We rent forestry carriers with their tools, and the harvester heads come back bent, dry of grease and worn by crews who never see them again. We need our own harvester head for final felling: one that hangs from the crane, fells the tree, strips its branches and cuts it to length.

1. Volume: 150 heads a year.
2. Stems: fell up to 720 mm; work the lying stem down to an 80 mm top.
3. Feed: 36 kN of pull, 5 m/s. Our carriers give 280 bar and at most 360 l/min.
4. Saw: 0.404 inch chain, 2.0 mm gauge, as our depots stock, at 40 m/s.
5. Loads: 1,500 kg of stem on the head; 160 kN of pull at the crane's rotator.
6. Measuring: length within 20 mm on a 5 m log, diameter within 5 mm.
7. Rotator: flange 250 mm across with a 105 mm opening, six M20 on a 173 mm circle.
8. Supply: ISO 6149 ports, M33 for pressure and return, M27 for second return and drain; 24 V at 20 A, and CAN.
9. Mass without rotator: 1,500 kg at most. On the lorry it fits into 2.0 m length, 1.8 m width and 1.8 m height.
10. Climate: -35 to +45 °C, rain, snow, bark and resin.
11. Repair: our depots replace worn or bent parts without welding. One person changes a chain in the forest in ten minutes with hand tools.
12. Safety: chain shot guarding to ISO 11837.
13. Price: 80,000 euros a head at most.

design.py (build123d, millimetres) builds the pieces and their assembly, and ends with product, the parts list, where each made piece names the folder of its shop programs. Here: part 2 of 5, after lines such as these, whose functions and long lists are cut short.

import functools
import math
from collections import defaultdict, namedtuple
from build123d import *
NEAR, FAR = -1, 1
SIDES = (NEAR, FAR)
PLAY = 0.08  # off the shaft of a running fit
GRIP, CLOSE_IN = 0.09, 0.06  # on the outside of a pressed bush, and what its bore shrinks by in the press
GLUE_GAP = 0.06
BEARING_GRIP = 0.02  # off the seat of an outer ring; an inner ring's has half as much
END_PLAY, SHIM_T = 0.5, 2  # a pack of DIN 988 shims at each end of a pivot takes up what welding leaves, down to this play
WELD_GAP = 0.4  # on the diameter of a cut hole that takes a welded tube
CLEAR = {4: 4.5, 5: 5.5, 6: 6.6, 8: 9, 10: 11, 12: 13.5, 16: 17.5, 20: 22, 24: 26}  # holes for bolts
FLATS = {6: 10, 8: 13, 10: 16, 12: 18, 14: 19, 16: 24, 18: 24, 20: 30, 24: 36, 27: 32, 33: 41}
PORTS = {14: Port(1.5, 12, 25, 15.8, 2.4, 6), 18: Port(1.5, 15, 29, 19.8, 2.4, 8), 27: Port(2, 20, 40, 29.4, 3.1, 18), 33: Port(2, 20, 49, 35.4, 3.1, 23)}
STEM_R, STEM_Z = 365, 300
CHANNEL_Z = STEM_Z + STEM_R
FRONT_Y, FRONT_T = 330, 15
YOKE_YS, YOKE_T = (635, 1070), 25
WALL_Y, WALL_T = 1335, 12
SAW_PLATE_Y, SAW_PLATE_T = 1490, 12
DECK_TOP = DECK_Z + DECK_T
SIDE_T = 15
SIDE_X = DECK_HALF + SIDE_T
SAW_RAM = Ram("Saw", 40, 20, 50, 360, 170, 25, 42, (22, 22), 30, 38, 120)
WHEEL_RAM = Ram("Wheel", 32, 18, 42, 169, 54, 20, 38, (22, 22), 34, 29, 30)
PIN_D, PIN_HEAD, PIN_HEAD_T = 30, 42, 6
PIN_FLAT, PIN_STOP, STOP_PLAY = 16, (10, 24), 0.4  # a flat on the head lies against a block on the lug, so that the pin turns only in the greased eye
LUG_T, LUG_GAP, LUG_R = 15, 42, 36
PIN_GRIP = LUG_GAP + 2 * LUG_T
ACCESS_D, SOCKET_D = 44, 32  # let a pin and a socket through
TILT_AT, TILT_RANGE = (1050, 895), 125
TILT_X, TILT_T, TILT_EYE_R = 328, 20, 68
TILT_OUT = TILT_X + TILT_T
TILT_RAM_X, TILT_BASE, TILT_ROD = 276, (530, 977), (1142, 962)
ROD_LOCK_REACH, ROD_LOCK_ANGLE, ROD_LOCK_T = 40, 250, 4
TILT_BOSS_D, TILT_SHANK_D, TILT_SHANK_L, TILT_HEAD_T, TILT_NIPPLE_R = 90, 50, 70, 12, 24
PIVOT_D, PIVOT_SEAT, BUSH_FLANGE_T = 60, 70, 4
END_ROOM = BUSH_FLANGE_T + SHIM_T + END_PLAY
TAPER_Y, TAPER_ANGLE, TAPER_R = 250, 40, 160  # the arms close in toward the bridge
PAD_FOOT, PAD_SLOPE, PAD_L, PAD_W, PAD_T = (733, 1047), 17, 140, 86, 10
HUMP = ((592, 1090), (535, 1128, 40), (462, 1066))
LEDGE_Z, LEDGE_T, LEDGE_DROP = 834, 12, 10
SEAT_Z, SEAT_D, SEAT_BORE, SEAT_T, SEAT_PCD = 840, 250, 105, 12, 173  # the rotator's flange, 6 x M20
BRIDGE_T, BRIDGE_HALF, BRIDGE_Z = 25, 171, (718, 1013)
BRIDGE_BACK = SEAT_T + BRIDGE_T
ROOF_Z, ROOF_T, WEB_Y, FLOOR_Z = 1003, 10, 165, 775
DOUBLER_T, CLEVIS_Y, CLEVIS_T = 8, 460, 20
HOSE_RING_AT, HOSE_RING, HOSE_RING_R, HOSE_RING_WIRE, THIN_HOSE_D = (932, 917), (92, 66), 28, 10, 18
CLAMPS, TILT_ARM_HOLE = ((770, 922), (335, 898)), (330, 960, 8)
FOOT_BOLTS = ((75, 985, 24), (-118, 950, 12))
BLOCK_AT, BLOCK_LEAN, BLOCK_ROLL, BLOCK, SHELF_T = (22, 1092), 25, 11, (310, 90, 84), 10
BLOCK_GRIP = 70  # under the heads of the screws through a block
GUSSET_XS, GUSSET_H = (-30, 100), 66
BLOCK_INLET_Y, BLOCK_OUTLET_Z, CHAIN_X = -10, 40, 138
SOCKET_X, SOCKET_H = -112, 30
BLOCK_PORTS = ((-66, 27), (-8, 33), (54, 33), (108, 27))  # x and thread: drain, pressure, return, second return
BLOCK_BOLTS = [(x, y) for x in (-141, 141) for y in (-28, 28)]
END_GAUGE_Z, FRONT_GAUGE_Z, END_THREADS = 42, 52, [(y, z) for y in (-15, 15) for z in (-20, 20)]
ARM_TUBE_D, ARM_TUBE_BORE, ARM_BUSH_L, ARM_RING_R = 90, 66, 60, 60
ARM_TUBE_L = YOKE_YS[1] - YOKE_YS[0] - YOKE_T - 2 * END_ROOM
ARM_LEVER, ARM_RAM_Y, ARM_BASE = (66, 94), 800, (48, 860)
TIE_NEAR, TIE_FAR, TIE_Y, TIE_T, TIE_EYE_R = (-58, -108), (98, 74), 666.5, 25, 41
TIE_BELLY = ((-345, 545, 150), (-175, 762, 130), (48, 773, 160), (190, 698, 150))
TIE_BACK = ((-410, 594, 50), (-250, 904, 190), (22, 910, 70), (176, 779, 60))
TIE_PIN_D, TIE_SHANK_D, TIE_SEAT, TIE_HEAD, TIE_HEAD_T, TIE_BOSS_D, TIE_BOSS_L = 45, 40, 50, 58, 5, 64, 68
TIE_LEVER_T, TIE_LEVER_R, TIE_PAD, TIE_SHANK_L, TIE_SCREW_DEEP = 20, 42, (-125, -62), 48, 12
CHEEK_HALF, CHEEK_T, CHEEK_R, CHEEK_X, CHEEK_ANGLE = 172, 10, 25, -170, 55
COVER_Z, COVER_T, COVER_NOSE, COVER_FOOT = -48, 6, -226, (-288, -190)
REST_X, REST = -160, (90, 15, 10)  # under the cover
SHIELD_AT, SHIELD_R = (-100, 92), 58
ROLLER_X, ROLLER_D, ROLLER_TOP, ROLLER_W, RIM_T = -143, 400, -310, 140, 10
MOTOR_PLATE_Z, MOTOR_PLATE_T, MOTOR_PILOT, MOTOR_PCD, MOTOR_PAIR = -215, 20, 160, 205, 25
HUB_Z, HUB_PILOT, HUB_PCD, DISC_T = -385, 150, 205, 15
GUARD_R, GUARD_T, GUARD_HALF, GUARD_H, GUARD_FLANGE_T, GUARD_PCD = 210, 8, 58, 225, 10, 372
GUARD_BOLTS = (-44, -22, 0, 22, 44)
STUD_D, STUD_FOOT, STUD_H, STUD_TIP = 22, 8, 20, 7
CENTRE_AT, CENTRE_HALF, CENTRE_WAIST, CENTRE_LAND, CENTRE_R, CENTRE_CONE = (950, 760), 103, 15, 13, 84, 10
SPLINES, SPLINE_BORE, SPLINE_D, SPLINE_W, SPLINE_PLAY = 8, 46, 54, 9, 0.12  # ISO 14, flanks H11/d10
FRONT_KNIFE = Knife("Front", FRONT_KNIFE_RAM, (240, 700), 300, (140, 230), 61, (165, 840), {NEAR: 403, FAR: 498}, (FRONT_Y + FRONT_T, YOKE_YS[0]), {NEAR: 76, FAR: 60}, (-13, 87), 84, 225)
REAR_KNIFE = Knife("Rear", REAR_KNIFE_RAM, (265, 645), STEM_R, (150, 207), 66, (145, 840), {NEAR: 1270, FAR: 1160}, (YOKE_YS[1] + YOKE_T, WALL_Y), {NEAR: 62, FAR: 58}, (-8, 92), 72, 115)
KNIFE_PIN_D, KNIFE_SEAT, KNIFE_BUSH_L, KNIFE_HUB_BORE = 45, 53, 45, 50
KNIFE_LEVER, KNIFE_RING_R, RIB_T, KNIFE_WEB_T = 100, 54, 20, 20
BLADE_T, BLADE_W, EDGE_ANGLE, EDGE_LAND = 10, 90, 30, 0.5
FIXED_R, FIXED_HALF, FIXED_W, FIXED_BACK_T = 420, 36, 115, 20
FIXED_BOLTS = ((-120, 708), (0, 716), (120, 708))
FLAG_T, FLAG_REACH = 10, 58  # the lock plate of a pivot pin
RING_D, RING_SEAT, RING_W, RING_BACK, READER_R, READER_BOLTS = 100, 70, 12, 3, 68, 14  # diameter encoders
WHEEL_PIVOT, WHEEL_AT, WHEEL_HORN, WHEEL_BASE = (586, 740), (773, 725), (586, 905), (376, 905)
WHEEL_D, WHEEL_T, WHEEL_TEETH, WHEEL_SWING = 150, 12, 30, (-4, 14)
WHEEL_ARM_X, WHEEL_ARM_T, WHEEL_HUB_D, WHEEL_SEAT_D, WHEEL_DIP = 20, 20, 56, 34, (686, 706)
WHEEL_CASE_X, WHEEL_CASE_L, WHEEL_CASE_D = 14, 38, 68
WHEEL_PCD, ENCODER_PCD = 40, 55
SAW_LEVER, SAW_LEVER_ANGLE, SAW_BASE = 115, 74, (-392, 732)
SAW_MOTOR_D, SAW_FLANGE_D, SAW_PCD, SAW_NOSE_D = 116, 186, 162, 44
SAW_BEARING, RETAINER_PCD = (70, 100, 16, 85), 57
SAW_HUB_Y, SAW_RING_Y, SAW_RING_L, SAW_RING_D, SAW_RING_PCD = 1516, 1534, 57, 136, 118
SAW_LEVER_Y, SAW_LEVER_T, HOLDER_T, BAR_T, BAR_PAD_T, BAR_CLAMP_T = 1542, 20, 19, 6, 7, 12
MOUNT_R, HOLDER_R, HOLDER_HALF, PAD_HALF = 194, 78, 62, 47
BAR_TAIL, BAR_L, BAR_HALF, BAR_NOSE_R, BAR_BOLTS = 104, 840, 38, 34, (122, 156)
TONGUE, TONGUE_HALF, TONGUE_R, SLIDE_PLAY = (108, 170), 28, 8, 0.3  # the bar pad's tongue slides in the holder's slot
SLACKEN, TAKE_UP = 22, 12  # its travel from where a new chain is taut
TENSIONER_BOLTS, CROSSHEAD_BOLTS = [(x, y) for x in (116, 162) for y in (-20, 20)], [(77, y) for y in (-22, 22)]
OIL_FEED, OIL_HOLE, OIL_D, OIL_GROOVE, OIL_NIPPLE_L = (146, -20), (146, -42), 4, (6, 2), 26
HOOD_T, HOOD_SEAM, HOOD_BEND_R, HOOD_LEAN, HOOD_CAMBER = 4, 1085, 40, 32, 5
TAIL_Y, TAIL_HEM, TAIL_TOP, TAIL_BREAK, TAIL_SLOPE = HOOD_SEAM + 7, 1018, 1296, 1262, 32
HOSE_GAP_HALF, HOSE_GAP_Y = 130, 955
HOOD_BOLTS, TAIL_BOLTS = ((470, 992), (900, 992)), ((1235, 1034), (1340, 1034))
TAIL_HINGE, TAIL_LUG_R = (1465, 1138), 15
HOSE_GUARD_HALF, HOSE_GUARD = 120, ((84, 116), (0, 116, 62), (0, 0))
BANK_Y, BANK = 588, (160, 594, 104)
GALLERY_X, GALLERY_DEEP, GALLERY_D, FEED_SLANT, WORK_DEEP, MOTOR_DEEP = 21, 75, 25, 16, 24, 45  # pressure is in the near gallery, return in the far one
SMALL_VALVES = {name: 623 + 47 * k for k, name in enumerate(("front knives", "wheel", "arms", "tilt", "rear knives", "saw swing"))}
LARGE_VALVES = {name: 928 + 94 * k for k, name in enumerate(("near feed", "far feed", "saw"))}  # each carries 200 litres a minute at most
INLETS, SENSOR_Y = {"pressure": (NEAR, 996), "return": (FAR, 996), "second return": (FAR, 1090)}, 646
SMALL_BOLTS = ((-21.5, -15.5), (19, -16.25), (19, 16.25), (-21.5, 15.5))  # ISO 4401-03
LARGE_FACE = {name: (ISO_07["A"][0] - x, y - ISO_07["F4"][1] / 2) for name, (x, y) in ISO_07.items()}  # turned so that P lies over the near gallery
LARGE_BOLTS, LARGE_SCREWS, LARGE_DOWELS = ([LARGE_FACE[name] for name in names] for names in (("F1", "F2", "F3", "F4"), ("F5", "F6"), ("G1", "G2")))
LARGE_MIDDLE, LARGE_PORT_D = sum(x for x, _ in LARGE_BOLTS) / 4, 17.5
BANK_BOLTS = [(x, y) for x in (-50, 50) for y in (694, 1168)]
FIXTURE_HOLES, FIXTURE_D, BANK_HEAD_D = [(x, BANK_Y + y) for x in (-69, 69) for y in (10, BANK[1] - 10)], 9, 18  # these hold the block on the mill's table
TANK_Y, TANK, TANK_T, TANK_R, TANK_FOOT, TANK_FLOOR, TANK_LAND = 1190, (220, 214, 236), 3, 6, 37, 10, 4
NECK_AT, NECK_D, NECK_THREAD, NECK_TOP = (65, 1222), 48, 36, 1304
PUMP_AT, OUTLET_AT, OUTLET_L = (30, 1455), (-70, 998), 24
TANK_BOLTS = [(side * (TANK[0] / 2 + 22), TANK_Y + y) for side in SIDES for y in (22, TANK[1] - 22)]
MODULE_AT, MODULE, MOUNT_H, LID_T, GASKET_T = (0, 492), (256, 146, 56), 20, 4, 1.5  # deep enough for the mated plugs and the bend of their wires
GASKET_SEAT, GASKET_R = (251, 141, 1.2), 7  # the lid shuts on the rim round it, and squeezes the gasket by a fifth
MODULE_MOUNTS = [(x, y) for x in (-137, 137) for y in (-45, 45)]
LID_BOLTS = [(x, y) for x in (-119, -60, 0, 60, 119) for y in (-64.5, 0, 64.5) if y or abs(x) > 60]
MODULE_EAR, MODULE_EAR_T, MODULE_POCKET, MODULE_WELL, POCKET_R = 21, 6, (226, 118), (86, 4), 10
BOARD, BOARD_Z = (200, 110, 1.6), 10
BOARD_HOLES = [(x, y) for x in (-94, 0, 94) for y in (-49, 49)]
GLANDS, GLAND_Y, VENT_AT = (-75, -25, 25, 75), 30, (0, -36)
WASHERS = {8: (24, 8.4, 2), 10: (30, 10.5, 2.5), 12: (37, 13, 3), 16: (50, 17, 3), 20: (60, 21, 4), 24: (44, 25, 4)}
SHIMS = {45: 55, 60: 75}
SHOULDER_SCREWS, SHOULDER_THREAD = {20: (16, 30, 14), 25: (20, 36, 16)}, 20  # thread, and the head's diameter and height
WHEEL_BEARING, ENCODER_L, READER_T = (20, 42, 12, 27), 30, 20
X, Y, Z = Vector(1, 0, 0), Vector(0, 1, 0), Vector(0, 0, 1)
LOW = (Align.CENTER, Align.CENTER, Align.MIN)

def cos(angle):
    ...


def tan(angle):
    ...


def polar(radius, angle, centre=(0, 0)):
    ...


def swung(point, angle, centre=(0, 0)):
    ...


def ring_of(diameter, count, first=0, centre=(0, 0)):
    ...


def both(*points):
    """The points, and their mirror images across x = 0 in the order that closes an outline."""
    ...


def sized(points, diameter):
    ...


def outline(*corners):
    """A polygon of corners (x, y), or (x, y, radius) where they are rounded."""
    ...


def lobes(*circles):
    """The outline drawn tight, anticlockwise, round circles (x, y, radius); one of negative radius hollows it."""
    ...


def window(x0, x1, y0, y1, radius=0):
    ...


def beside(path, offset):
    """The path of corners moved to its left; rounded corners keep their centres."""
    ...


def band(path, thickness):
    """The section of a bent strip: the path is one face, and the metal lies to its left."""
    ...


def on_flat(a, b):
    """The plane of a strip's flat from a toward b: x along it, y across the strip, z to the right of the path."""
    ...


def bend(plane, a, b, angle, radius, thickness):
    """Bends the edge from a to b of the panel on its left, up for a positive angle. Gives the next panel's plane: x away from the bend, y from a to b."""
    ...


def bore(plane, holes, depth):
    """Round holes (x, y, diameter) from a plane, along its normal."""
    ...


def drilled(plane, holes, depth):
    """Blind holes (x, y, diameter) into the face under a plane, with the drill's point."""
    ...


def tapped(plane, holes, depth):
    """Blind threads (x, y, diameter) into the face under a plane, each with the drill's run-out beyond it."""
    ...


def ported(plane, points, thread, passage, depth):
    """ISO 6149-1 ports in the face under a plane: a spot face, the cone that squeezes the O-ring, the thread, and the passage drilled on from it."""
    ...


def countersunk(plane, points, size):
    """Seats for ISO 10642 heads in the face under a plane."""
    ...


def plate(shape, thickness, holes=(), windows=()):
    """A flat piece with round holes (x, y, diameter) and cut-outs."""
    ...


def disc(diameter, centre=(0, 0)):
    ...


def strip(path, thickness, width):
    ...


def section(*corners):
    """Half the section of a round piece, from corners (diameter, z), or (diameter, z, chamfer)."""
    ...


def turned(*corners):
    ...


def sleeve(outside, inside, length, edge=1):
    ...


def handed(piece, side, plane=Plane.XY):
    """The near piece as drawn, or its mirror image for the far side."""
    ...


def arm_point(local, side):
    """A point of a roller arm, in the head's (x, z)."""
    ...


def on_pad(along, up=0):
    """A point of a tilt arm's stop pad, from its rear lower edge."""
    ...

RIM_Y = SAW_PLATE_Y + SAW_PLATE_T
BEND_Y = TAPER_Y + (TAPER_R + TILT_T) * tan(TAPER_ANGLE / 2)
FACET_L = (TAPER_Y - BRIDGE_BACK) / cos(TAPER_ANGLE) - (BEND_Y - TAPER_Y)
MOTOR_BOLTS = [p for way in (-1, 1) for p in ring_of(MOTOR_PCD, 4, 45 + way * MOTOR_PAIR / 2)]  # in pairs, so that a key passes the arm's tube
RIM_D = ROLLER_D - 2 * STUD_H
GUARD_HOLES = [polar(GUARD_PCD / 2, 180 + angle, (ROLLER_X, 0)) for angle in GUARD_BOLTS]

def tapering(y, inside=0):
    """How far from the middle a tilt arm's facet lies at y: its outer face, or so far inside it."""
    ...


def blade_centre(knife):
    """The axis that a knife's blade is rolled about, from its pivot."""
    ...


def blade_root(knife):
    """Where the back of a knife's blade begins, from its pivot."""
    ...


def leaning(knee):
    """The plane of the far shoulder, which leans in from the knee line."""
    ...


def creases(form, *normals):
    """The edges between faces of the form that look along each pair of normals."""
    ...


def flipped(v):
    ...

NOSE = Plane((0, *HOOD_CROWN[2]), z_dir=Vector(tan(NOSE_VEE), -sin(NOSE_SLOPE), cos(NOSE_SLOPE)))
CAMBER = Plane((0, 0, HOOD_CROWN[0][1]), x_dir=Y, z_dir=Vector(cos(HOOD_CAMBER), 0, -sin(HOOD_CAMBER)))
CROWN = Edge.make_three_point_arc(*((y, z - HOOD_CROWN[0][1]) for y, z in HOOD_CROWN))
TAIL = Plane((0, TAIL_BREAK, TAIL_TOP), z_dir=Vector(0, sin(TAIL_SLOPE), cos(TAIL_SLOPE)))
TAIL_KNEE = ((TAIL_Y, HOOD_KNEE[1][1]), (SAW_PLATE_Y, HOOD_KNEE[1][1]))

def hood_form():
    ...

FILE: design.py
@functools.cache
def tail_form():
    shoulder, end = leaning(TAIL_KNEE), SAW_PLATE_Y - 6
    with BuildPart() as form:
        extrude(Plane.YZ * outline((TAIL_Y, TAIL_HEM), (1368, TAIL_HEM), (1385, 1032), (1385, 1062), (end, 1128), (end, TAIL_TOP), (TAIL_Y, TAIL_TOP)), SIDE_X, both=True)
        split(bisect_by=TAIL, keep=Keep.BOTTOM)
        fillet(creases(form, (Z, TAIL.z_dir)), HOOD_BEND_R)
        for plane in (shoulder, Plane(flipped(shoulder.origin), z_dir=flipped(shoulder.z_dir))):
            split(bisect_by=plane, keep=Keep.BOTTOM)
        fillet(creases(form, (X, shoulder.z_dir), (-X, flipped(shoulder.z_dir))), HOOD_BEND_R)
    return form.part


def skin(form, wanted):
    """Sheet on the faces of a form whose normals pass the test."""
    with BuildPart() as panel:
        for face in form.faces():
            if wanted(face.normal_at()):
                thicken(face, HOOD_T)
    return panel.part


def hood_side(form, holes, side):
    with BuildPart() as panel:
        add(skin(form, lambda n: n.X > 0.7))
        bore(Plane.YZ.offset(SIDE_X), holes, HOOD_T)
    return handed(panel.part, -side, Plane.YZ)


def make_near_hood_side():
    return hood_side(hood_form(), sized(HOOD_BOLTS, CLEAR[10]), NEAR)


def make_far_hood_side():
    return hood_side(hood_form(), sized(HOOD_BOLTS, CLEAR[10]), FAR)


def hood_top(side):
    centre = CROWN.arc_center
    first = math.degrees(math.acos((HOSE_GAP_Y - centre.X) / CROWN.radius))
    with BuildPart() as panel:
        add(skin(hood_form(), lambda n: 0.01 < n.X < 0.3 and n.Z > 0.9))
        gap = outline((centre.X, centre.Y), polar(2 * CROWN.radius, 75, (centre.X, centre.Y)), polar(2 * CROWN.radius, first, (centre.X, centre.Y)))
        extrude(CAMBER.offset(-20) * gap, HOSE_GAP_HALF + 20, mode=Mode.SUBTRACT)
    return handed(panel.part, -side, Plane.YZ)


def make_near_hood_top():
    return hood_top(NEAR)


def make_far_hood_top():
    return hood_top(FAR)


def hood_nose(side):
    return handed(skin(hood_form(), lambda n: n.dot(NOSE.z_dir) > 0.9999), -side, Plane.YZ)


def make_near_hood_nose():
    return hood_nose(NEAR)


def make_far_hood_nose():
    return hood_nose(FAR)


def make_hood_lip():
    """Stands on the hood in front of the hose opening."""
    fall = tan(HOOD_CAMBER)
    return plate(outline((0, 0), (155, -155 * fall), (128, 20, 8), (-128, 20, 8), (-155, -155 * fall)), HOOD_T)


def tail_side(side):
    return hood_side(tail_form(), [*sized(TAIL_BOLTS, CLEAR[10]), (*TAIL_HINGE, CLEAR[12])], side)


def make_near_tail_side():
    return tail_side(NEAR)


def make_far_tail_side():
    return tail_side(FAR)


def make_tail_lug():
    """Stands on the saw plate, and takes the bolt at the rear hood's corner."""
    y, z = TAIL_HINGE
    return plate(lobes((y, z, TAIL_LUG_R), (SAW_PLATE_Y, z - 2 * TAIL_LUG_R, 0), (SAW_PLATE_Y, z + TAIL_LUG_R, 0)), SIDE_T, [(y, z, 12)])


def make_tail_top():
    with BuildPart() as panel:
        add(skin(tail_form(), lambda n: abs(n.X) < 0.01 and n.Z > 0.7))
        bore(Plane.XY.offset(TAIL_TOP), [(*NECK_AT, NECK_D + 6)], HOOD_T)
    return panel.part


def make_hose_guard():
    return strip(HOSE_GUARD, HOOD_T, 2 * HOSE_GUARD_HALF)


def make_hose_guard_rib():
    inner = beside(HOSE_GUARD, HOOD_T)
    return plate(outline((84, 104), *inner, (52, 0), (34, 56, 60), (52, 94, 30)), 8)


# Tilt frame

def tilt_arm(side):
    """Drawn in (y, z); its front is rolled in toward the bridge."""
    y, z = TILT_AT
    low, high = 822, 1035
    with BuildPart() as arm:
        with BuildSketch():
            add(outline((BEND_Y, low), (y, z - TILT_EYE_R), (y, z + TILT_EYE_R), (803, 983, 30), on_pad(0), on_pad(PAD_L), *HUMP, (450, 1056, 10), (BEND_Y, high)))
            with Locations(TILT_AT):
                Circle(TILT_EYE_R)
        extrude(amount=TILT_T)
        facet = bend(Plane.XY, (BEND_Y, high), (BEND_Y, low), TAPER_ANGLE, TAPER_R, TILT_T)
        extrude(facet * outline((0, 0), (22, 0), (26, high - ROOF_Z), (FACET_L, high - ROOF_Z), (FACET_L, high - FLOOR_Z + 5), (36, high - FLOOR_Z + 5, 20), (0, high - low)), TILT_T)
        extrude(facet * window(58, 104, high - 906, high - 836, 22), TILT_T, mode=Mode.SUBTRACT)
        bore(Plane.XY, [(*TILT_AT, PIVOT_SEAT), (*TILT_BASE, ACCESS_D), *sized(CLAMPS, 8), TILT_ARM_HOLE], TILT_T)
    return handed(arm.part, side)


def make_near_tilt_arm():
    return tilt_arm(NEAR)


def make_far_tilt_arm():
    return tilt_arm(FAR)


def ledge(side):
    """Shields the hoses on the arm; x runs from the arm's face toward the middle."""
    run, wide = (BEND_Y - 6 - BRIDGE_BACK) / cos(LEDGE_DROP), 106
    corner = (BEND_Y - 6 - TAPER_Y) / cos(LEDGE_DROP)
    tip = wide + TILT_OUT - tapering(BRIDGE_BACK) - 4
    with BuildPart() as piece:
        extrude(outline((0, BEND_Y), (0, 1002), (-68, 985, 25), (-wide, BEND_Y)), LEDGE_T)
        front = bend(Plane.XY, (-wide, BEND_Y), (0, BEND_Y), -LEDGE_DROP, 36, LEDGE_T)
        extrude(front * outline((0, 0), (78, 0, 30), (run - 2, tip - 24, 6), (run - 2, tip - 2), (corner + 2, wide - 0.5, 150), (0, wide - 0.5)), LEDGE_T)
    return handed(piece.part, side, Plane.YZ)


def make_near_ledge():
    return ledge(NEAR)


def make_far_ledge():
    return ledge(FAR)


def make_stop_pad():
    return plate(window(0, PAD_L, 0, PAD_W, 8), PAD_T)


def make_hump_strap():
    return strip(list(reversed(HUMP)), PAD_T, PAD_W)


def make_bridge_plate():
    low, high = BRIDGE_Z
    shape = outline(*both((78, low, 30), (BRIDGE_HALF, FLOOR_Z - 8, 20), (BRIDGE_HALF, high)))
    return plate(shape, BRIDGE_T, [(0, SEAT_Z, SEAT_BORE + 20), *sized(ring_of(SEAT_PCD, 6, 0, (0, SEAT_Z)), CLEAR[20]), *FOOT_BOLTS])


def make_rotator_seat():
    with BuildPart() as seat:
        revolve(section((SEAT_BORE, 0, 1), (SEAT_D, 0, 1), (SEAT_D, SEAT_T), (SEAT_BORE + 20 - WELD_GAP, SEAT_T), (SEAT_BORE + 20 - WELD_GAP, SEAT_T + 20, 1), (SEAT_BORE, SEAT_T + 20, 1)), Axis.Z)
        bore(Plane.XY, sized(ring_of(SEAT_PCD, 6), CLEAR[20]), SEAT_T)
    return seat.part


def make_bridge_roof():
    return plate(outline(*both((tapering(BRIDGE_BACK, -DOUBLER_T), BRIDGE_BACK), (tapering(WEB_Y + 8, -DOUBLER_T), WEB_Y + 8), (tapering(WEB_Y + 8, 40), WEB_Y + 22))), ROOF_T)


def make_roof_doubler():
    return plate(outline((0, 0), (0, -34, 10), (FACET_L - 40, -52, 10), (FACET_L - 40, 0)), DOUBLER_T)


def make_bridge_web():
    half = tapering(WEB_Y, TILT_T)
    return plate(window(-half, half, FLOOR_Z + 10, ROOF_Z), 10, windows=[window(-110, 110, 830, 920, 35)])


def make_bridge_floor():
    """Its notch leaves room for the rotator's lower nuts."""
    return plate(outline(*both((tapering(BRIDGE_BACK, TILT_T), BRIDGE_BACK), (tapering(WEB_Y + 10, TILT_T), WEB_Y + 10))), 10, windows=[window(-70, 70, 0, 140, 25)])


def make_clevis_boss():
    return sleeve(76, PIN_D, TILT_X - TILT_RAM_X - LUG_GAP / 2)


def make_clevis_web():
    return plate(window(0, TILT_X - TILT_RAM_X + LUG_GAP / 2, -50, 50), CLEVIS_T)


def make_clevis_gusset():
    """Stiffens the web against the tilt cylinder's push."""
    return plate(outline((0, 0), (TILT_X - TILT_RAM_X + LUG_GAP / 2, 0), (TILT_X - TILT_RAM_X + LUG_GAP / 2, 12), (12, 90), (0, 90)), CLEVIS_T)


def make_clevis_lug():
    y, z = TILT_BASE
    return plate(lobes((y, z, LUG_R), (CLEVIS_Y, z + 50, 0), (CLEVIS_Y, z - 50, 0)), LUG_T, [(y, z, PIN_D)])


def make_hose_ring():
    half, reach = HOSE_RING[0] / 2, HOSE_RING[1]
    with BuildPart() as ring:
        with BuildLine() as path:
            FilletPolyline((-half, 0), (-half, reach), (half, reach), (half, 0), radius=HOSE_RING_R)
        with BuildSketch(Plane.XZ):
            with Locations((-half, 0)):
                Circle(HOSE_RING_WIRE / 2)
        sweep(path=path.line)
    return ring.part


def under_shelf(y):
    """How far over the block's seat the shelf's underside lies at y."""
    return (y - BLOCK_AT[0]) * tan(BLOCK_LEAN) - SHELF_T / cos(BLOCK_LEAN)


def make_block_foot():
    """A notch in its top edge clears the tip of a screw of the hose block."""
    notch = BLOCK_BOLTS[0][0]
    edge = ((132, 0), (notch + 8, 0), (notch + 8, -6), (notch - 8, -6), (notch - 8, 0), (-160, 0))
    top = [swung((x, BLOCK_AT[1] + under_shelf(SEAT_T - 10) + z), BLOCK_ROLL, (0, BLOCK_AT[1])) for x, z in edge]
    shape = outline((-150, 922, 12), (-100, 922, 10), (-72, 975, 40), (30, 975, 20), (62, 952, 20), (118, 952, 25), *top)
    return plate(shape, 10, [(x, z, CLEAR[d]) for x, z, d in FOOT_BOLTS])


def make_block_gusset():
    return plate(outline((SEAT_T, -GUSSET_H), (32, -GUSSET_H), (66, under_shelf(66)), (SEAT_T, under_shelf(SEAT_T))), 10)


def make_block_shelf():
    slots = [window(side * 172, side * 188, y - 13, y + 13, 7.5) for side in SIDES for y in (-24, 24)]
    return plate(window(-204, 204, -52, 52, 18), SHELF_T, sized(BLOCK_BOLTS, 10), slots)


def end_gauge(side):
    return Plane((side * BLOCK[0] / 2, 0, END_GAUGE_Z), x_dir=Y, z_dir=side * X)


def front_gauge(x):
    return Plane((x, -BLOCK[1] / 2, FRONT_GAUGE_Z), x_dir=X, z_dir=-Y)


def make_hose_block():
    """The crane's lines come in on top and leave at the back, toward the hood. Each has a plugged gauge port."""
    length, width, height = BLOCK
    top, back = Plane.XY.offset(height), Plane((0, width / 2, 0), x_dir=X, z_dir=Y)
    with BuildPart() as block:
        Box(*BLOCK, align=LOW)
        for x, thread in BLOCK_PORTS:
            ported(top, [(x, BLOCK_INLET_Y)], thread, PORTS[thread].bore + 2, height - BLOCK_OUTLET_Z + 12)
            ported(back, [(x, -BLOCK_OUTLET_Z)], thread, PORTS[thread].bore, width / 2 - BLOCK_INLET_Y)
        for side, (x, _) in zip(SIDES, (BLOCK_PORTS[0], BLOCK_PORTS[-1])):
            ported(end_gauge(side), [(0, 0)], 14, 8, length / 2 - abs(x))
        for x, _ in BLOCK_PORTS[1:]:
            ported(front_gauge(x), [(0, 0)], 14, 8, width / 2 + BLOCK_INLET_Y - 6)
        tapped(end_gauge(NEAR), sized(END_THREADS, 8), 10)
        bore(Plane.XY, sized(BLOCK_BOLTS, CLEAR[10]), height)
        bore(top, sized(BLOCK_BOLTS, 18), BLOCK_GRIP - height)
        tapped(top, [(SOCKET_X, BLOCK_INLET_Y, 12)], 14)
    return block.part


# Roller arms

def bushed_tube(outside, inside, seat, bush_length, length, nipple, spigot=None):
    """A seat for a bush in each end; the grease nipple fills the room between them. The spigot takes an encoder ring."""
    deep, shoulder = bush_length + 2, length - RING_W - RING_BACK
    end = ((outside, shoulder), (spigot, shoulder), (spigot, length, 1)) if spigot else ((outside, length, 1),)
    with BuildPart() as tube:
        revolve(section((seat, 0, 1), (outside, 0, 1), *end, (seat, length, 1), (seat, length - deep), (inside, length - deep), (inside, deep), (seat, deep)), Axis.Z)
        bore(Plane((0, 0, nipple), z_dir=X), [(0, 0, 6)], outside)
    return tube.part


def make_arm_tube():
    return bushed_tube(ARM_TUBE_D, ARM_TUBE_BORE, PIVOT_SEAT, ARM_BUSH_L, ARM_TUBE_L, ARM_TUBE_L / 2)


def cheek(side):
    top, foot = COVER_Z + 14, MOTOR_PLATE_Z + MOTOR_PLATE_T
    with BuildPart() as piece:
        with BuildSketch():
            add(outline((CHEEK_X, foot), (22, foot), (ARM_RING_R - 2, -15), (0, 0), (-45, 40), (-85, top, 60), (CHEEK_X, top)))
            Circle(ARM_RING_R)
        extrude(amount=CHEEK_T)
        bore(Plane.XY, [(0, 0, ARM_TUBE_D + WELD_GAP), (*TIE_NEAR, TIE_BOSS_D + WELD_GAP)], CHEEK_T)
        facet = bend(Plane.XY, (CHEEK_X, top), (CHEEK_X, foot), -CHEEK_ANGLE, CHEEK_R, CHEEK_T)
        extrude(facet * outline((0, 0), (36, 0, 15), (140, top - foot - 26, 10), (140, top - foot), (0, top - foot)), CHEEK_T)
    return handed(piece.part, side)


def make_left_cheek():
    return cheek(NEAR)


def make_right_cheek():
    return cheek(FAR)


def make_motor_plate():
    """Its scalloped edge takes the guard's bolts."""
    scallops = [disc(44, polar(GUARD_R + 4, 180 + angle + 11, (ROLLER_X, 0))) for angle in (-66, *GUARD_BOLTS)]
    with BuildPart() as piece:
        with BuildSketch():
            with Locations((ROLLER_X, 0)):
                Circle(GUARD_R - 3)
            add(window(ROLLER_X - GUARD_R, 30, -CHEEK_HALF, CHEEK_HALF), mode=Mode.INTERSECT)
            add(window(ROLLER_X, 30, -CHEEK_HALF, CHEEK_HALF, 6))
            add(scallops, mode=Mode.SUBTRACT)
        extrude(amount=MOTOR_PLATE_T)
        bolts = [(ROLLER_X + x, y, CLEAR[16]) for x, y in MOTOR_BOLTS] + sized(GUARD_HOLES, 12)
        bore(Plane.XY, [(ROLLER_X, 0, MOTOR_PILOT), *bolts], MOTOR_PLATE_T)
    return piece.part


def make_arm_wall():
    half = CHEEK_HALF - CHEEK_T
    return plate(window(-half, half, MOTOR_PLATE_Z + MOTOR_PLATE_T, -ARM_RING_R), CHEEK_T)


def make_arm_lug():
    lock = Vector(*ARM_LEVER) - Vector(*ARM_LEVER).normalized() * ROD_LOCK_REACH
    return plate(lobes((0, 0, ARM_RING_R), (*ARM_LEVER, LUG_R)), LUG_T, [(0, 0, ARM_TUBE_D + WELD_GAP), (*ARM_LEVER, PIN_D), (lock.X, lock.Y, 8)])


def make_tie_lever():
    return plate(lobes((0, 0, ARM_RING_R), (*TIE_FAR, TIE_LEVER_R)), TIE_LEVER_T, [(0, 0, ARM_TUBE_D + WELD_GAP), (*TIE_FAR, TIE_BOSS_D + WELD_GAP)])


def make_tie_pad():
    """Doubles the near arm's cheek from its tie boss to the wall and the motor plate."""
    (x, z), wall, floor = TIE_PAD, -CHEEK_T / 2, MOTOR_PLATE_Z + MOTOR_PLATE_T
    return plate(outline((x, floor), (wall, floor), (wall, z), (x, z, 40)), LUG_T, [(*TIE_NEAR, TIE_BOSS_D + WELD_GAP)])


def make_tie_boss():
    floor = TIE_SHANK_L + 2
    return turned((TIE_SHANK_D, 0, 1), (TIE_BOSS_D, 0, 0.5), (TIE_BOSS_D, TIE_BOSS_L, 1), (12, TIE_BOSS_L), (12, floor), (TIE_SHANK_D, floor))


def tie_nipple(side):
    """The seat of an eye's grease nipple, on the tie rod's end."""
    x, z = arm_point(TIE_NEAR if side == NEAR else TIE_FAR, side)
    return Plane((x + side * TIE_EYE_R, z, TIE_T / 2), x_dir=Y, z_dir=side * X)


def make_tie_rod():
    """Keeps both arms at one angle, so that the stem stays in the middle. With one roller blocked it carries the other cylinder's whole moment, 110 kN between its pins."""
    near, far = arm_point(TIE_NEAR, NEAR), arm_point(TIE_FAR, FAR)
    with BuildPart() as rod:
        with BuildSketch():
            add(outline(polar(TIE_EYE_R, -75, near), *TIE_BELLY, polar(TIE_EYE_R, -90, far), polar(TIE_EYE_R, 90, far), *reversed(TIE_BACK), polar(TIE_EYE_R, 90, near)))
            with Locations(near, far):
                Circle(TIE_EYE_R)
        extrude(amount=TIE_T)
        bore(Plane.XY, sized((near, far), TIE_SEAT), TIE_T)
        for side in SIDES:
            bore(tie_nipple(side), [(0, 0, 6)], -TIE_EYE_R)
    return rod.part


def motor_cover(side):
    """Drawn in the arm's (x, y); the hoses enter through its notch."""
    half, r = CHEEK_HALF - CHEEK_T - 2, 14
    fall = math.degrees(math.atan2(COVER_Z - COVER_FOOT[1], COVER_NOSE - COVER_FOOT[0]))
    edge, length = COVER_NOSE + r * tan(fall / 2), math.dist((COVER_NOSE, COVER_Z), COVER_FOOT) - r * tan(fall / 2)
    x, y = SHIELD_AT
    with BuildPart() as cover:
        top = outline((-64, -half, 8), (-64, y - 46), (x - 46, y - 46, 44), (x - 46, y + 46, 44), (-64, y + 46), (-64, half, 6), (CHEEK_X - 10, half, 20), (edge, 104), (edge, -104), (CHEEK_X - 10, -half, 20))
        extrude(top, COVER_T)
        front = bend(Plane.XY, (edge, 104), (edge, -104), -fall, r, COVER_T)
        extrude(front * outline((0, 0), (length - 30, 68), (length, 68, 8), (length, 140, 8), (length - 30, 140), (0, 208)), COVER_T)
        bore(front, [(length - 18, 104, CLEAR[12])], COVER_T)
    return handed(cover.part, side, Plane.XZ)


def make_near_motor_cover():
    return motor_cover(NEAR)


def make_far_motor_cover():
    return motor_cover(FAR)


def make_cover_post():
    """Stands on the motor plate behind the cover's foot, and takes its bolt."""
    foot = MOTOR_PLATE_Z + MOTOR_PLATE_T
    face = on_flat(COVER_FOOT, (COVER_NOSE, COVER_Z))
    a, b = face.from_local_coords((0, 0, 0)), face.from_local_coords((40, 0, 0))
    with BuildPart() as post:
        extrude(outline((a.X, foot), (a.X + 42, foot), (a.X + 42, b.Y), (b.X, b.Y), (a.X, a.Y)), 25)
        tapped(Plane(a, x_dir=face.x_dir, z_dir=-face.z_dir), [(18, -12.5, 12)], 22)
    return post.part


def make_cover_rest():
    return plate(window(0, REST[0], -REST[1] / 2, REST[1] / 2), REST[2])


def make_hose_shield():
    with BuildPart() as shield:
        revolve(Plane.XZ * window(SHIELD_R, SHIELD_R + COVER_T, 0, 66), Axis.Z, 160)
    return shield.part


def make_roller_guard():
    """Rolled, with tall windows and a small one at each end."""
    with BuildPart() as guard:
        revolve(Plane.XZ.rotated((0, 0, -GUARD_HALF)) * window(GUARD_R, GUARD_R + GUARD_T, -GUARD_H, 0), Axis.Z, 2 * GUARD_HALF)
        for start, sweep, low, high in ((-9, 18, -180, -40), (-37, 17, -180, -40), (20, 17, -180, -40), (-52, 11, -80, -40), (41, 11, -80, -40)):
            revolve(Plane.XZ.rotated((0, 0, start)) * window(GUARD_R - 5, GUARD_R + GUARD_T + 5, low, high), Axis.Z, sweep, mode=Mode.SUBTRACT)
        fillet([e for e in guard.edges().filter_by(GeomType.LINE) if abs(e.length - GUARD_T) < 0.01 and e.center().Z < -1], 10)
    return guard.part


def make_guard_flange():
    with BuildPart() as flange:
        revolve(Plane.XZ.rotated((0, 0, -GUARD_HALF)) * window(160, GUARD_R + GUARD_T, 0, GUARD_FLANGE_T), Axis.Z, 2 * GUARD_HALF)
        bore(Plane.XY, [(*polar(GUARD_PCD / 2, angle), CLEAR[12]) for angle in GUARD_BOLTS], GUARD_FLANGE_T)
    return flange.part


def make_roller_rim():
    with BuildPart() as rim:
        with BuildSketch():
            Circle(RIM_D / 2)
            Circle(RIM_D / 2 - RIM_T, mode=Mode.SUBTRACT)
        extrude(amount=ROLLER_W)
    return rim.part


def make_roller_disc():
    holes = [(0, 0, HUB_PILOT), *sized(ring_of(HUB_PCD, 8), CLEAR[16]), *sized(ring_of(284, 8, 22.5), 26)]
    return plate(disc(RIM_D - 2 * RIM_T - WELD_GAP), DISC_T, holes)


def make_stud():
    return turned((0, 0), (STUD_D, 0), (STUD_D, STUD_FOOT), (STUD_TIP, STUD_H), (0, STUD_H))


def splines(play=0):
    """The teeth of an ISO 14 shaft, or the grooves of its hub."""
    return [Rot(0, 0, 360 * k / SPLINES) * window(SPLINE_BORE / 4, SPLINE_D / 2 - 2 * play, play / 2 - SPLINE_W / 2, SPLINE_W / 2 - play / 2) for k in range(SPLINES)]


def make_centre_roller():
    """An hourglass that centres the stem, splined to both motors."""
    rim = CENTRE_HALF - CENTRE_LAND
    end = 2 * (CENTRE_R + (rim - CENTRE_WAIST) * tan(CENTRE_CONE))
    half = ((2 * CENTRE_R, CENTRE_WAIST), (end, rim), (end, CENTRE_HALF, 1), (SPLINE_BORE, CENTRE_HALF, 1))
    with BuildPart() as roller:
        revolve(section(*half, *((d, -z, *edge) for d, z, *edge in reversed(half))), Axis.Z)
        extrude(splines(), CENTRE_HALF, both=True, mode=Mode.SUBTRACT)
    return roller.part


# Knives

def knife_rib(knife):
    """Backs the blade from hub to tip, and carries the cylinder's lever."""
    centre, (first, last) = blade_centre(knife), knife.arc
    back, lever = knife.radius + BLADE_T, polar(KNIFE_LEVER, knife.lever)
    root, tip = blade_root(knife), polar(back, last - 1, centre)
    with BuildPart() as rib:
        with BuildSketch():
            with BuildLine():
                ThreePointArc(root, polar(back, (first + last) / 2, centre), tip)
                Line(tip, polar(back + 14, last - 1, centre))
                ThreePointArc(polar(back + 14, last - 1, centre), polar(back + 66, first + 26 * STEM_R / knife.radius, centre), (-48, 14))
                Polyline((-48, 14), (34, -32), root)
            make_face()
            add(lobes((0, 0, KNIFE_RING_R), (*lever, 31)))
        extrude(amount=RIB_T)
        bore(Plane.XY, [(0, 0, knife.hub + WELD_GAP), (*lever, PIN_D)], RIB_T)
    return rib.part


def make_front_knife_rib():
    return knife_rib(FRONT_KNIFE)

def make_rear_knife_rib():
    return knife_rib(REAR_KNIFE)


def knife_lug(knife):
    return plate(lobes((0, 0, KNIFE_RING_R), (KNIFE_LEVER, 0, 31)), LUG_T, [(0, 0, knife.hub + WELD_GAP), (KNIFE_LEVER, 0, PIN_D)])


def make_knife_lug():
    return knife_lug(REAR_KNIFE)


def make_front_knife_lug():
    return knife_lug(FRONT_KNIFE)


def knife_web(knife):
    """Stands on the rib from the hub to the blade, against the blow of a branch."""
    hub, end, gap = knife.hub / 2, math.hypot(*blade_root(knife)), PIN_GRIP - RIB_T - LUG_T
    return plate(outline((hub, 0), (end, 0), (end, gap + LUG_T), (KNIFE_RING_R, gap + LUG_T), (KNIFE_RING_R, gap), (hub, gap)), KNIFE_WEB_T)


def make_front_knife_web():
    return knife_web(FRONT_KNIFE)


def make_rear_knife_web():
    return knife_web(REAR_KNIFE)


def blade(radius, half, width):
    """Rolled about z; the edge is at the top, bevelled on the side away from the stem."""
    bevel = (BLADE_T - EDGE_LAND) / tan(EDGE_ANGLE)
    edge = outline((radius, 0), (radius + BLADE_T, 0), (radius + BLADE_T, width - bevel), (radius + EDGE_LAND, width), (radius, width))
    with BuildPart() as piece:
        revolve(Plane.XZ.rotated((0, 0, -half)) * edge, Axis.Z, 2 * half)
    return piece.part


def make_front_blade():
    return blade(FRONT_KNIFE.radius, (FRONT_KNIFE.arc[1] - FRONT_KNIFE.arc[0]) / 2, BLADE_W)


def make_rear_blade():
    return blade(REAR_KNIFE.radius, (REAR_KNIFE.arc[1] - REAR_KNIFE.arc[0]) / 2, BLADE_W)


def make_fixed_blade():
    return blade(FIXED_R, FIXED_HALF, FIXED_W)


def make_fixed_knife_back():
    shape = outline(*both((236, 585), (236, 618, 20), (152, 738, 40)))
    return plate(shape, FIXED_BACK_T, sized(FIXED_BOLTS, 16), [disc(2 * (FIXED_R + BLADE_T), (0, CHANNEL_Z - FIXED_R))])


def knife_hub(knife, spigot=None):
    length = knife.bay[1] - knife.bay[0] - 2 * END_ROOM
    return bushed_tube(knife.hub, KNIFE_HUB_BORE, KNIFE_SEAT, KNIFE_BUSH_L, length, knife.nipple, spigot)


def make_front_knife_hub():
    return knife_hub(FRONT_KNIFE, RING_SEAT - GLUE_GAP)


def make_rear_knife_hub():
    return knife_hub(REAR_KNIFE)


# Pins and bushes: a pin's origin is under its head or lock plate, and it points to -z

def bush(pin, seat, flange, length):
    return turned((pin + CLOSE_IN, BUSH_FLANGE_T, 1), (flange, BUSH_FLANGE_T, 0.5), (flange, 0), (seat + GRIP, 0), (seat + GRIP, -length, 1), (pin + CLOSE_IN, -length, 1))


def make_arm_bush():
    return bush(PIVOT_D, PIVOT_SEAT, 88, ARM_BUSH_L)


def make_tilt_bush():
    return bush(PIVOT_D, PIVOT_SEAT, 88, TILT_T)


def make_knife_bush():
    return bush(KNIFE_PIN_D, KNIFE_SEAT, 68, KNIFE_BUSH_L)


def pivot_pin(diameter, length, thread, ends):
    with BuildPart() as pin:
        revolve(section((0, 0), (diameter - PLAY, 0, 1), (diameter - PLAY, -length, 2), (0, -length)), Axis.Z)
        for plane in (Plane.XY, Plane((0, 0, -length), z_dir=-Z))[:ends]:
            tapped(plane, [(0, 0, thread)], 2 * thread)
    return pin.part


def make_arm_pin():
    return pivot_pin(PIVOT_D, YOKE_YS[1] + YOKE_T - YOKE_YS[0], 20, 2)


def make_front_knife_pin():
    return pivot_pin(KNIFE_PIN_D, YOKE_YS[0] + YOKE_T - FRONT_Y - 1, 20, 1)


def make_rear_knife_pin():
    return pivot_pin(KNIFE_PIN_D, WALL_Y + WALL_T - YOKE_YS[1], 20, 1)


def make_lock_plate():
    return plate(lobes((0, 0, 46), (FLAG_REACH, 0, 19)), FLAG_T, [(0, 0, CLEAR[20]), (FLAG_REACH, 0, CLEAR[12])])


def make_pin_cap():
    return plate(disc(84), FLAG_T, [(0, 0, CLEAR[20])])


def make_tilt_pin():
    """Grease goes from a nipple in its head to the middle of the journal."""
    journal = END_ROOM + TILT_T + SHIM_T + END_PLAY
    end, shank = -journal - TILT_SHANK_L, TILT_SHANK_D - PLAY / 2
    with BuildPart() as pin:
        revolve(section((33, TILT_HEAD_T, 1), (80, TILT_HEAD_T, 3), (80, 0), (PIVOT_D - PLAY, 0), (PIVOT_D - PLAY, -journal, 1), (shank, -journal), (shank, end, 1), (CLEAR[20], end), (CLEAR[20], -10), (33, -10)), Axis.Z)
        tapped(Plane.XY.offset(TILT_HEAD_T), [(TILT_NIPPLE_R, 0, 6)], 22)
        drilled(Plane((PIVOT_D / 2, 0, -journal / 2 + 1), z_dir=X), [(0, 0, 3)], PIVOT_D / 2 - TILT_NIPPLE_R)
    return pin.part


def headed_pin(length):
    with BuildPart() as pin:
        revolve(section((0, PIN_HEAD_T), (PIN_HEAD, PIN_HEAD_T, 1), (PIN_HEAD, 0), (PIN_D - PLAY, 0), (PIN_D - PLAY, -length, 1), (0, -length)), Axis.Z)
        tapped(Plane((0, 0, -length), z_dir=-Z), [(0, 0, 12)], 26)
        extrude(window(PIN_FLAT, PIN_HEAD, -PIN_HEAD, PIN_HEAD), PIN_HEAD_T, mode=Mode.SUBTRACT)
    return pin.part


def make_cylinder_pin():
    return headed_pin(PIN_GRIP)


def make_tie_pin():
    """Its screw draws the shoulder tight against the boss, and the rod's bush turns on the journal."""
    journal, shank = TIE_T + 2 * END_PLAY, TIE_SHANK_D - PLAY / 2
    end, screw = -journal - TIE_SHANK_L, -TIE_SCREW_DEEP
    return turned((20, TIE_HEAD_T, 1), (TIE_HEAD, TIE_HEAD_T, 1), (TIE_HEAD, 0), (TIE_PIN_D - PLAY, 0), (TIE_PIN_D - PLAY, -journal), (shank, -journal), (shank, end, 1), (CLEAR[12], end), (CLEAR[12], screw), (20, screw))


def make_clevis_pin():
    return headed_pin(TILT_X - TILT_RAM_X + PIN_GRIP / 2)


def make_rod_pin():
    return pivot_pin(PIN_D, PIN_GRIP, 12, 1)


def make_rod_lock_plate():
    return plate(lobes((0, 0, 24), (ROD_LOCK_REACH, 0, 14)), ROD_LOCK_T, [(0, 0, CLEAR[12]), (ROD_LOCK_REACH, 0, CLEAR[8])])


# Measuring wheel

def make_wheel_arm():
    with BuildPart() as arm:
        with BuildSketch():
            add([lobes((*end, 24), (*WHEEL_DIP, 22)) for end in (WHEEL_PIVOT, WHEEL_AT)])  # dips under the tie rod
            add([disc(84, WHEEL_PIVOT), disc(94, WHEEL_AT)])
            add(lobes((*WHEEL_PIVOT, 24), (*WHEEL_HORN, 20)))
        extrude(amount=WHEEL_ARM_T)
        bore(Plane.XY, [(*WHEEL_PIVOT, WHEEL_HUB_D + WELD_GAP), (*WHEEL_AT, WHEEL_CASE_D + WELD_GAP), (*WHEEL_HORN, 16)], WHEEL_ARM_T)
    return arm.part


def make_wheel_hub():
    return sleeve(WHEEL_HUB_D, WHEEL_SEAT_D, LUG_GAP - 2)


def bearing_housing(bearing, outside, length):
    """The section of a ring with a bearing's seat in each end."""
    _, size, wide, _ = bearing
    seat, shoulder = size - BEARING_GRIP, size - 5
    return section((seat, 0, 0.5), (outside, 0, 1), (outside, length, 1), (seat, length, 0.5), (seat, length - wide), (shoulder, length - wide), (shoulder, wide), (seat, wide))


def make_wheel_case():
    """Seats two 6004 bearings."""
    with BuildPart() as case:
        revolve(bearing_housing(WHEEL_BEARING, WHEEL_CASE_D, WHEEL_CASE_L), Axis.Z)
        tapped(Plane.XY.offset(WHEEL_CASE_L), sized(ring_of(ENCODER_PCD, 3), 5), 10)
    return case.part


def make_wheel_axle():
    face, end, seat = WHEEL_T / 2, WHEEL_CASE_X + WHEEL_CASE_L, WHEEL_BEARING[0] + BEARING_GRIP / 2
    with BuildPart() as axle:
        revolve(section((0, -face + 2), (19.95, -face + 2, 1), (19.95, face), (54, face), (54, face + 7), (26, face + 7), (26, WHEEL_CASE_X), (seat, WHEEL_CASE_X), (seat, end, 0.5), (0, end)), Axis.Z)
        tapped(Plane.XY.offset(end), [(0, 0, 8)], 16)
        bore(Plane.XY.offset(face), sized(ring_of(WHEEL_PCD, 3), 6), 7)
    return axle.part


def make_measuring_wheel():
    teeth = [polar(WHEEL_D / 2 - depth, 360 / WHEEL_TEETH * (k + part)) for k in range(WHEEL_TEETH) for part, depth in ((-0.06, 0), (0.06, 0), (0.44, 9), (0.56, 9))]
    return plate(outline(*teeth), WHEEL_T, [(0, 0, 20), *sized(ring_of(WHEEL_PCD, 3), CLEAR[6])])


# Saw: round pieces point along z to the rear, flat ones along x down the bar

def make_saw_hub():
    inner, shoulder = SAW_BEARING[0] + BEARING_GRIP / 2, SAW_BEARING[0] + 8
    seat, end = SAW_RING_Y - SAW_HUB_Y, SAW_RING_Y - SAW_HUB_Y + SAW_RING_L
    with BuildPart() as hub:
        revolve(section((SAW_NOSE_D, 0, 1), (SAW_FLANGE_D, 0, 1), (SAW_FLANGE_D, 12, 1), (shoulder, 12), (shoulder, seat), (inner, seat), (inner, end, 1), (SAW_NOSE_D, end, 1)), Axis.Z)
        bore(Plane.XY, sized(ring_of(SAW_PCD, 4, 45), CLEAR[12]), 12)
        tapped(Plane.XY.offset(end), sized(ring_of(RETAINER_PCD, 4), 6), 14)
    return hub.part


def make_swing_ring():
    """Turns on two 61914 bearings."""
    with BuildPart() as ring:
        revolve(bearing_housing(SAW_BEARING, SAW_RING_D, SAW_RING_L), Axis.Z)
        tapped(Plane.XY.offset(SAW_RING_L), sized(ring_of(SAW_RING_PCD, 6, 30), 8), 18)
    return ring.part


def make_bearing_retainer():
    return plate(disc(SAW_BEARING[0] + 8), 5, [(0, 0, 38), *sized(ring_of(RETAINER_PCD, 4), CLEAR[6])])


def make_swing_lever():
    return plate(lobes((0, 0, SAW_RING_D / 2 + 14), (SAW_LEVER, 0, 26)), SAW_LEVER_T, [(0, 0, SAW_RING_D + WELD_GAP), (SAW_LEVER, 0, 20)])


def make_saw_ram_post():
    length = SAW_LEVER_Y + SAW_LEVER_T - RIM_Y
    with BuildPart() as post:
        revolve(section((0, 0), (56, 0, 1), (56, length, 4), (0, length)), Axis.Z)
        tapped(Plane.XY.offset(length), [(0, 0, 20)], 26)
    return post.part


def mount_outline(start, half, reach):
    """From x = start to an arc about the saw's axis."""
    return window(start, 2 * reach, -half, half, 8) & disc(2 * reach)


def tongue(back=0, ahead=0, play=0):
    return window(TONGUE[0] - back, TONGUE[1] + ahead, -TONGUE_HALF - play, TONGUE_HALF + play, TONGUE_R)


def make_bar_holder():
    """Ground to thickness, as the bar pad and tensioner slide on its faces. The ends of its slot stop the pad."""
    screws = ring_of(SAW_RING_PCD, 6, 30)
    holes = [(0, 0, SAW_BEARING[1] - 5), *sized(screws, CLEAR[8]), *sized(CROSSHEAD_BOLTS, 6)]
    with BuildPart() as holder:
        add(plate(disc(2 * HOLDER_R) + mount_outline(0, HOLDER_HALF, MOUNT_R), HOLDER_T, holes, [tongue(SLACKEN, TAKE_UP, SLIDE_PLAY / 2)]))
        countersunk(Plane.XY.offset(HOLDER_T), screws, 8)
    return holder.part


def make_bar_pad():
    """Carries the bar and slides with it. The chain oil comes up through its tongue, and along a groove under the bar."""
    foot = Plane((0, 0, -HOLDER_T - SLIDE_PLAY), x_dir=X, z_dir=-Z)
    with BuildPart() as pad:
        extrude(mount_outline(BAR_TAIL - 4, PAD_HALF, MOUNT_R - TAKE_UP), BAR_PAD_T)
        extrude(tongue(), -HOLDER_T - SLIDE_PLAY)
        bore(Plane.XY.offset(BAR_PAD_T), [*((x, 0, 16) for x in BAR_BOLTS), (*OIL_FEED, OIL_D)], -2 * HOLDER_T)
        tapped(foot, sized(TENSIONER_BOLTS, 8), 15)
        extrude(Plane.XY.offset(BAR_PAD_T) * lobes((*OIL_FEED, OIL_GROOVE[0] / 2), (*OIL_HOLE, OIL_GROOVE[0] / 2)), -OIL_GROOVE[1], mode=Mode.SUBTRACT)
    return pad.part


def make_bar_clamp():
    return plate(mount_outline(BAR_TAIL - 4, PAD_HALF, MOUNT_R - TAKE_UP), BAR_CLAMP_T, [(x, 0, CLEAR[16]) for x in BAR_BOLTS])


# Valve bank, oil tank and control module

def under(valves, points):
    return [(x, y + v) for y in valves for x, v in points]


def make_valve_block():
    """Pressure and return galleries run its length, and are fed between the motor valves; each valve's A and B come out at the sides."""
    width, length, height = BANK
    top, small, large = Plane.XY.offset(height), SMALL_VALVES.values(), LARGE_VALVES.values()

    def flank(side, deep):
        return Plane((side * width / 2, 0, height - deep), x_dir=Y, z_dir=side * X)
    with BuildPart() as block:
        with Locations((0, BANK_Y + length / 2)):
            Box(*BANK, align=LOW)
        tapped(top, sized(under(small, SMALL_BOLTS), 5), 10)
        tapped(top, sized(under(large, LARGE_BOLTS), 10), 19)
        tapped(top, sized(under(large, LARGE_SCREWS), 6), 18)
        drilled(top, sized(under(large, LARGE_DOWELS), 4), 8)
        drilled(top, sized(under(large, (LARGE_FACE["P"], LARGE_FACE["T"])), LARGE_PORT_D), GALLERY_DEEP)
        for side, (x, v) in ((NEAR, LARGE_FACE["B"]), (FAR, LARGE_FACE["A"])):
            drilled(top.rotated((0, -side * FEED_SLANT, 0)), [(0, y + side * 10.4, 6.5) for y in small], GALLERY_DEEP)
            drilled(top, [(side * 8.75, y, 6.5) for y in small], WORK_DEEP + 1)
            ported(flank(side, WORK_DEEP), [(y, 0) for y in small], 18, PORTS[18].bore, width / 2 - 8)
            drilled(top, [(x, y + v, LARGE_PORT_D) for y in large], MOTOR_DEEP + 2)
            ported(flank(side, MOTOR_DEEP), [(y + v, 0) for y in large], 33, PORTS[33].bore, width / 2 - side * x + 4)
        for side, y in INLETS.values():
            ported(flank(side, GALLERY_DEEP), [(y, 0)], 33, PORTS[33].bore, width / 2 - GALLERY_X)
        ported(flank(NEAR, GALLERY_DEEP), [(SENSOR_Y, 0)], 14, PORTS[14].bore, width / 2 - GALLERY_X)
        for end, y in ((-1, BANK_Y), (1, BANK_Y + length)):
            ported(Plane((0, y, height - GALLERY_DEEP), x_dir=X, z_dir=end * Y), both((GALLERY_X, 0)), 27, GALLERY_D, length / 2 + 2)
        bore(Plane.XY, sized(BANK_BOLTS, CLEAR[10]) + sized(FIXTURE_HOLES, FIXTURE_D), height)
        bore(top, sized(BANK_BOLTS, BANK_HEAD_D), BLOCK_GRIP - height)
    return block.part


def make_tank_side():
    """Stands on a foot that is turned out."""
    width, length, height = TANK
    with BuildPart() as side:
        extrude(band([(width / 2 + TANK_FOOT, TANK_T), (width / 2, TANK_T, TANK_R), (width / 2, height + TANK_LAND)], TANK_T), length)
        bore(Plane((0, 0, length), x_dir=X, z_dir=Y), [(x, y - TANK_Y, CLEAR[10]) for x, y in TANK_BOLTS if x > 0], TANK_T)
    return side.part


def make_tank_floor():
    """Floor and rear end."""
    width, length, height = TANK
    rear, inside = length - TANK_LAND, width - 2 * TANK_T
    with BuildPart() as floor:
        extrude(band([(TANK_LAND + TANK_T, TANK_FLOOR), (rear, TANK_FLOOR, TANK_R + TANK_T), (rear, height - TANK_T)], TANK_T), inside)
        bore(Plane((rear, OUTLET_AT[1] - DECK_TOP, inside / 2 + OUTLET_AT[0]), z_dir=X), [(0, 0, 14)], -TANK_T)
    return floor.part


def make_tank_top():
    """Top and front end."""
    width, length, height = TANK
    inside = width - 2 * TANK_T
    with BuildPart() as top:
        extrude(band([(length - TANK_LAND, height), (TANK_LAND, height, TANK_R + TANK_T), (TANK_LAND, TANK_FLOOR)], TANK_T), inside)
        bore(Plane((NECK_AT[1] - TANK_Y, height, inside / 2 + NECK_AT[0]), z_dir=Y), [(0, 0, NECK_THREAD - 6)], -TANK_T)
    return top.part


def make_filler_neck():
    top = NECK_TOP - DECK_TOP - TANK[2]
    return turned((NECK_THREAD - 1.5, 0), (NECK_D, 0, 0.5), (NECK_D, top, 0.5), (NECK_THREAD, top), (NECK_THREAD, top - 20), (NECK_THREAD - 1.5, top - 20))


def make_tank_outlet():
    return turned((6, 0), (22, 0, 0.5), (22, 6, 0.5), (10, 6), (10, OUTLET_L, 1), (6, OUTLET_L))


def module_pocket(width):
    return window(-MODULE_POCKET[0] / 2, MODULE_POCKET[0] / 2, -width / 2, width / 2, POCKET_R)


def gasket_seat(play):
    x, y = GASKET_SEAT[0] / 2 - play, GASKET_SEAT[1] / 2 - play
    return window(-x, x, -y, y, GASKET_R)


def make_module_housing():
    length, width, height = MODULE
    with BuildPart() as housing:
        extrude(window(-length / 2, length / 2, -width / 2, width / 2), height)
        extrude(window(-length / 2 - MODULE_EAR, length / 2 + MODULE_EAR, -width / 2, width / 2), MODULE_EAR_T)
        extrude(Plane.XY.offset(BOARD_Z) * module_pocket(MODULE_POCKET[1]), height, mode=Mode.SUBTRACT)
        extrude(Plane.XY.offset(BOARD_Z - MODULE_WELL[1]) * module_pocket(MODULE_WELL[0]), height, mode=Mode.SUBTRACT)
        bore(Plane.XY, sized(MODULE_MOUNTS, CLEAR[6]), MODULE_EAR_T)
        extrude(Plane.XY.offset(height) * gasket_seat(0), -GASKET_SEAT[2], mode=Mode.SUBTRACT)
        tapped(Plane.XY.offset(height - GASKET_SEAT[2]), sized(LID_BOLTS, 4), 10)
        tapped(Plane.XY.offset(BOARD_Z), sized(BOARD_HOLES, 3), 6)
    return housing.part


def make_module_lid():
    length, width, _ = MODULE
    return plate(window(-length / 2, length / 2, -width / 2, width / 2, 3), LID_T, [*sized(LID_BOLTS, CLEAR[4]), *((x, GLAND_Y, 20) for x in GLANDS), (*VENT_AT, 12)])


def make_module_gasket():
    return plate(gasket_seat(1), GASKET_T, sized(LID_BOLTS, CLEAR[4]), [module_pocket(MODULE_POCKET[1])])


def make_control_board():
    length, width, thickness = BOARD
    return plate(window(-length / 2, length / 2, -width / 2, width / 2), thickness, sized(BOARD_HOLES, 3.2))


# Bought pieces. A screw's origin is under its head, and it points to -z

def hex_head(flats, low, high):
    """A hexagon with its corners turned off at the top."""
    with BuildPart() as head:
        extrude(Plane.XY.offset(low) * outline(*ring_of(flats / cos(30), 6)), high - low)
        revolve(section((0, low), (1.2 * flats, low), (1.2 * flats, high - 0.06 * flats), (flats - 0.1, high), (0, high)), Axis.Z, mode=Mode.INTERSECT)
    return head.part


def socketed(corners, top, flats):
    with BuildPart() as screw:
        revolve(section(*corners), Axis.Z)
        extrude(Plane.XY.offset(top) * outline(*ring_of(flats / cos(30), 6)), -0.65 * flats, mode=Mode.SUBTRACT)
    return screw.part


def make_bolt(size, length):
    """ISO 4017"""
    with BuildPart() as bolt:
        add(hex_head(FLATS[size], 0, {6: 4, 8: 5.3, 10: 6.4, 12: 7.5, 16: 10, 20: 12.5, 24: 15}[size]))
        revolve(section((0, 0), (size, 0), (size, -length, 0.6), (0, -length)), Axis.Z)
    return bolt.part


def make_cap_screw(size, length):
    """ISO 4762"""
    head, key = {3: (5.5, 2.5), 4: (7, 3), 5: (8.5, 4), 6: (10, 5), 8: (13, 6), 10: (16, 8), 12: (18, 10), 16: (24, 14), 20: (30, 17)}[size]
    return socketed(((0, size), (head, size, size / 10), (head, 0), (size, 0), (size, -length, 0.4), (0, -length)), size, key)


def make_flat_screw(size, length):
    """ISO 10642"""
    return socketed(((0, 0), (2.24 * size, 0), (size, -0.62 * size), (size, -length, 1), (0, -length)), 0, size * 0.6)


def shoulder_screw(ram):
    """The pin of a small cylinder's eye."""
    (size, head, high), shoulder, pin = SHOULDER_SCREWS[ram.pin], ram.wide[0] + 2, ram.pin - 0.05
    return socketed(((0, shoulder + high), (head, shoulder + high, 1), (head, shoulder), (pin, shoulder), (pin, 0), (size, 0), (size, -SHOULDER_THREAD, 1), (0, -SHOULDER_THREAD)), shoulder + high, size // 2 + 2)


def make_wheel_shoulder_screw():
    return shoulder_screw(WHEEL_RAM)


def make_saw_shoulder_screw():
    return shoulder_screw(SAW_RAM)


def make_weld_nut():
    """DIN 929, M16"""
    return plate(outline(*ring_of(FLATS[16] / cos(30), 6)), 13, [(0, 0, 16)])


def make_sprocket_screw():
    """Left-handed, so that the chain's drag tightens it."""
    return make_bolt(10, 20)


def make_washer(size):
    """ISO 7093; the M24 is ISO 7089."""
    outside, inside, thickness = WASHERS[size]
    return turned((inside, 0), (outside, 0), (outside, thickness), (inside, thickness))


def make_shim_pack(size):
    """DIN 988 rings of 0.1 to 1 mm, drawn as one"""
    return plate(disc(SHIMS[size]), SHIM_T, [(0, 0, size + 0.2)])


def eye_nipple(ram, angle):
    """Greases the bush in a large cylinder's eye."""
    if ram.pin == PIN_D:
        add(Rot(0, angle, 0) * Pos(0, 0, ram.eye / 2 - 1) * make_grease_nipple())


def ram_ports(ram):
    return ram.foot + 13, ram.closed - ram.neck - 13
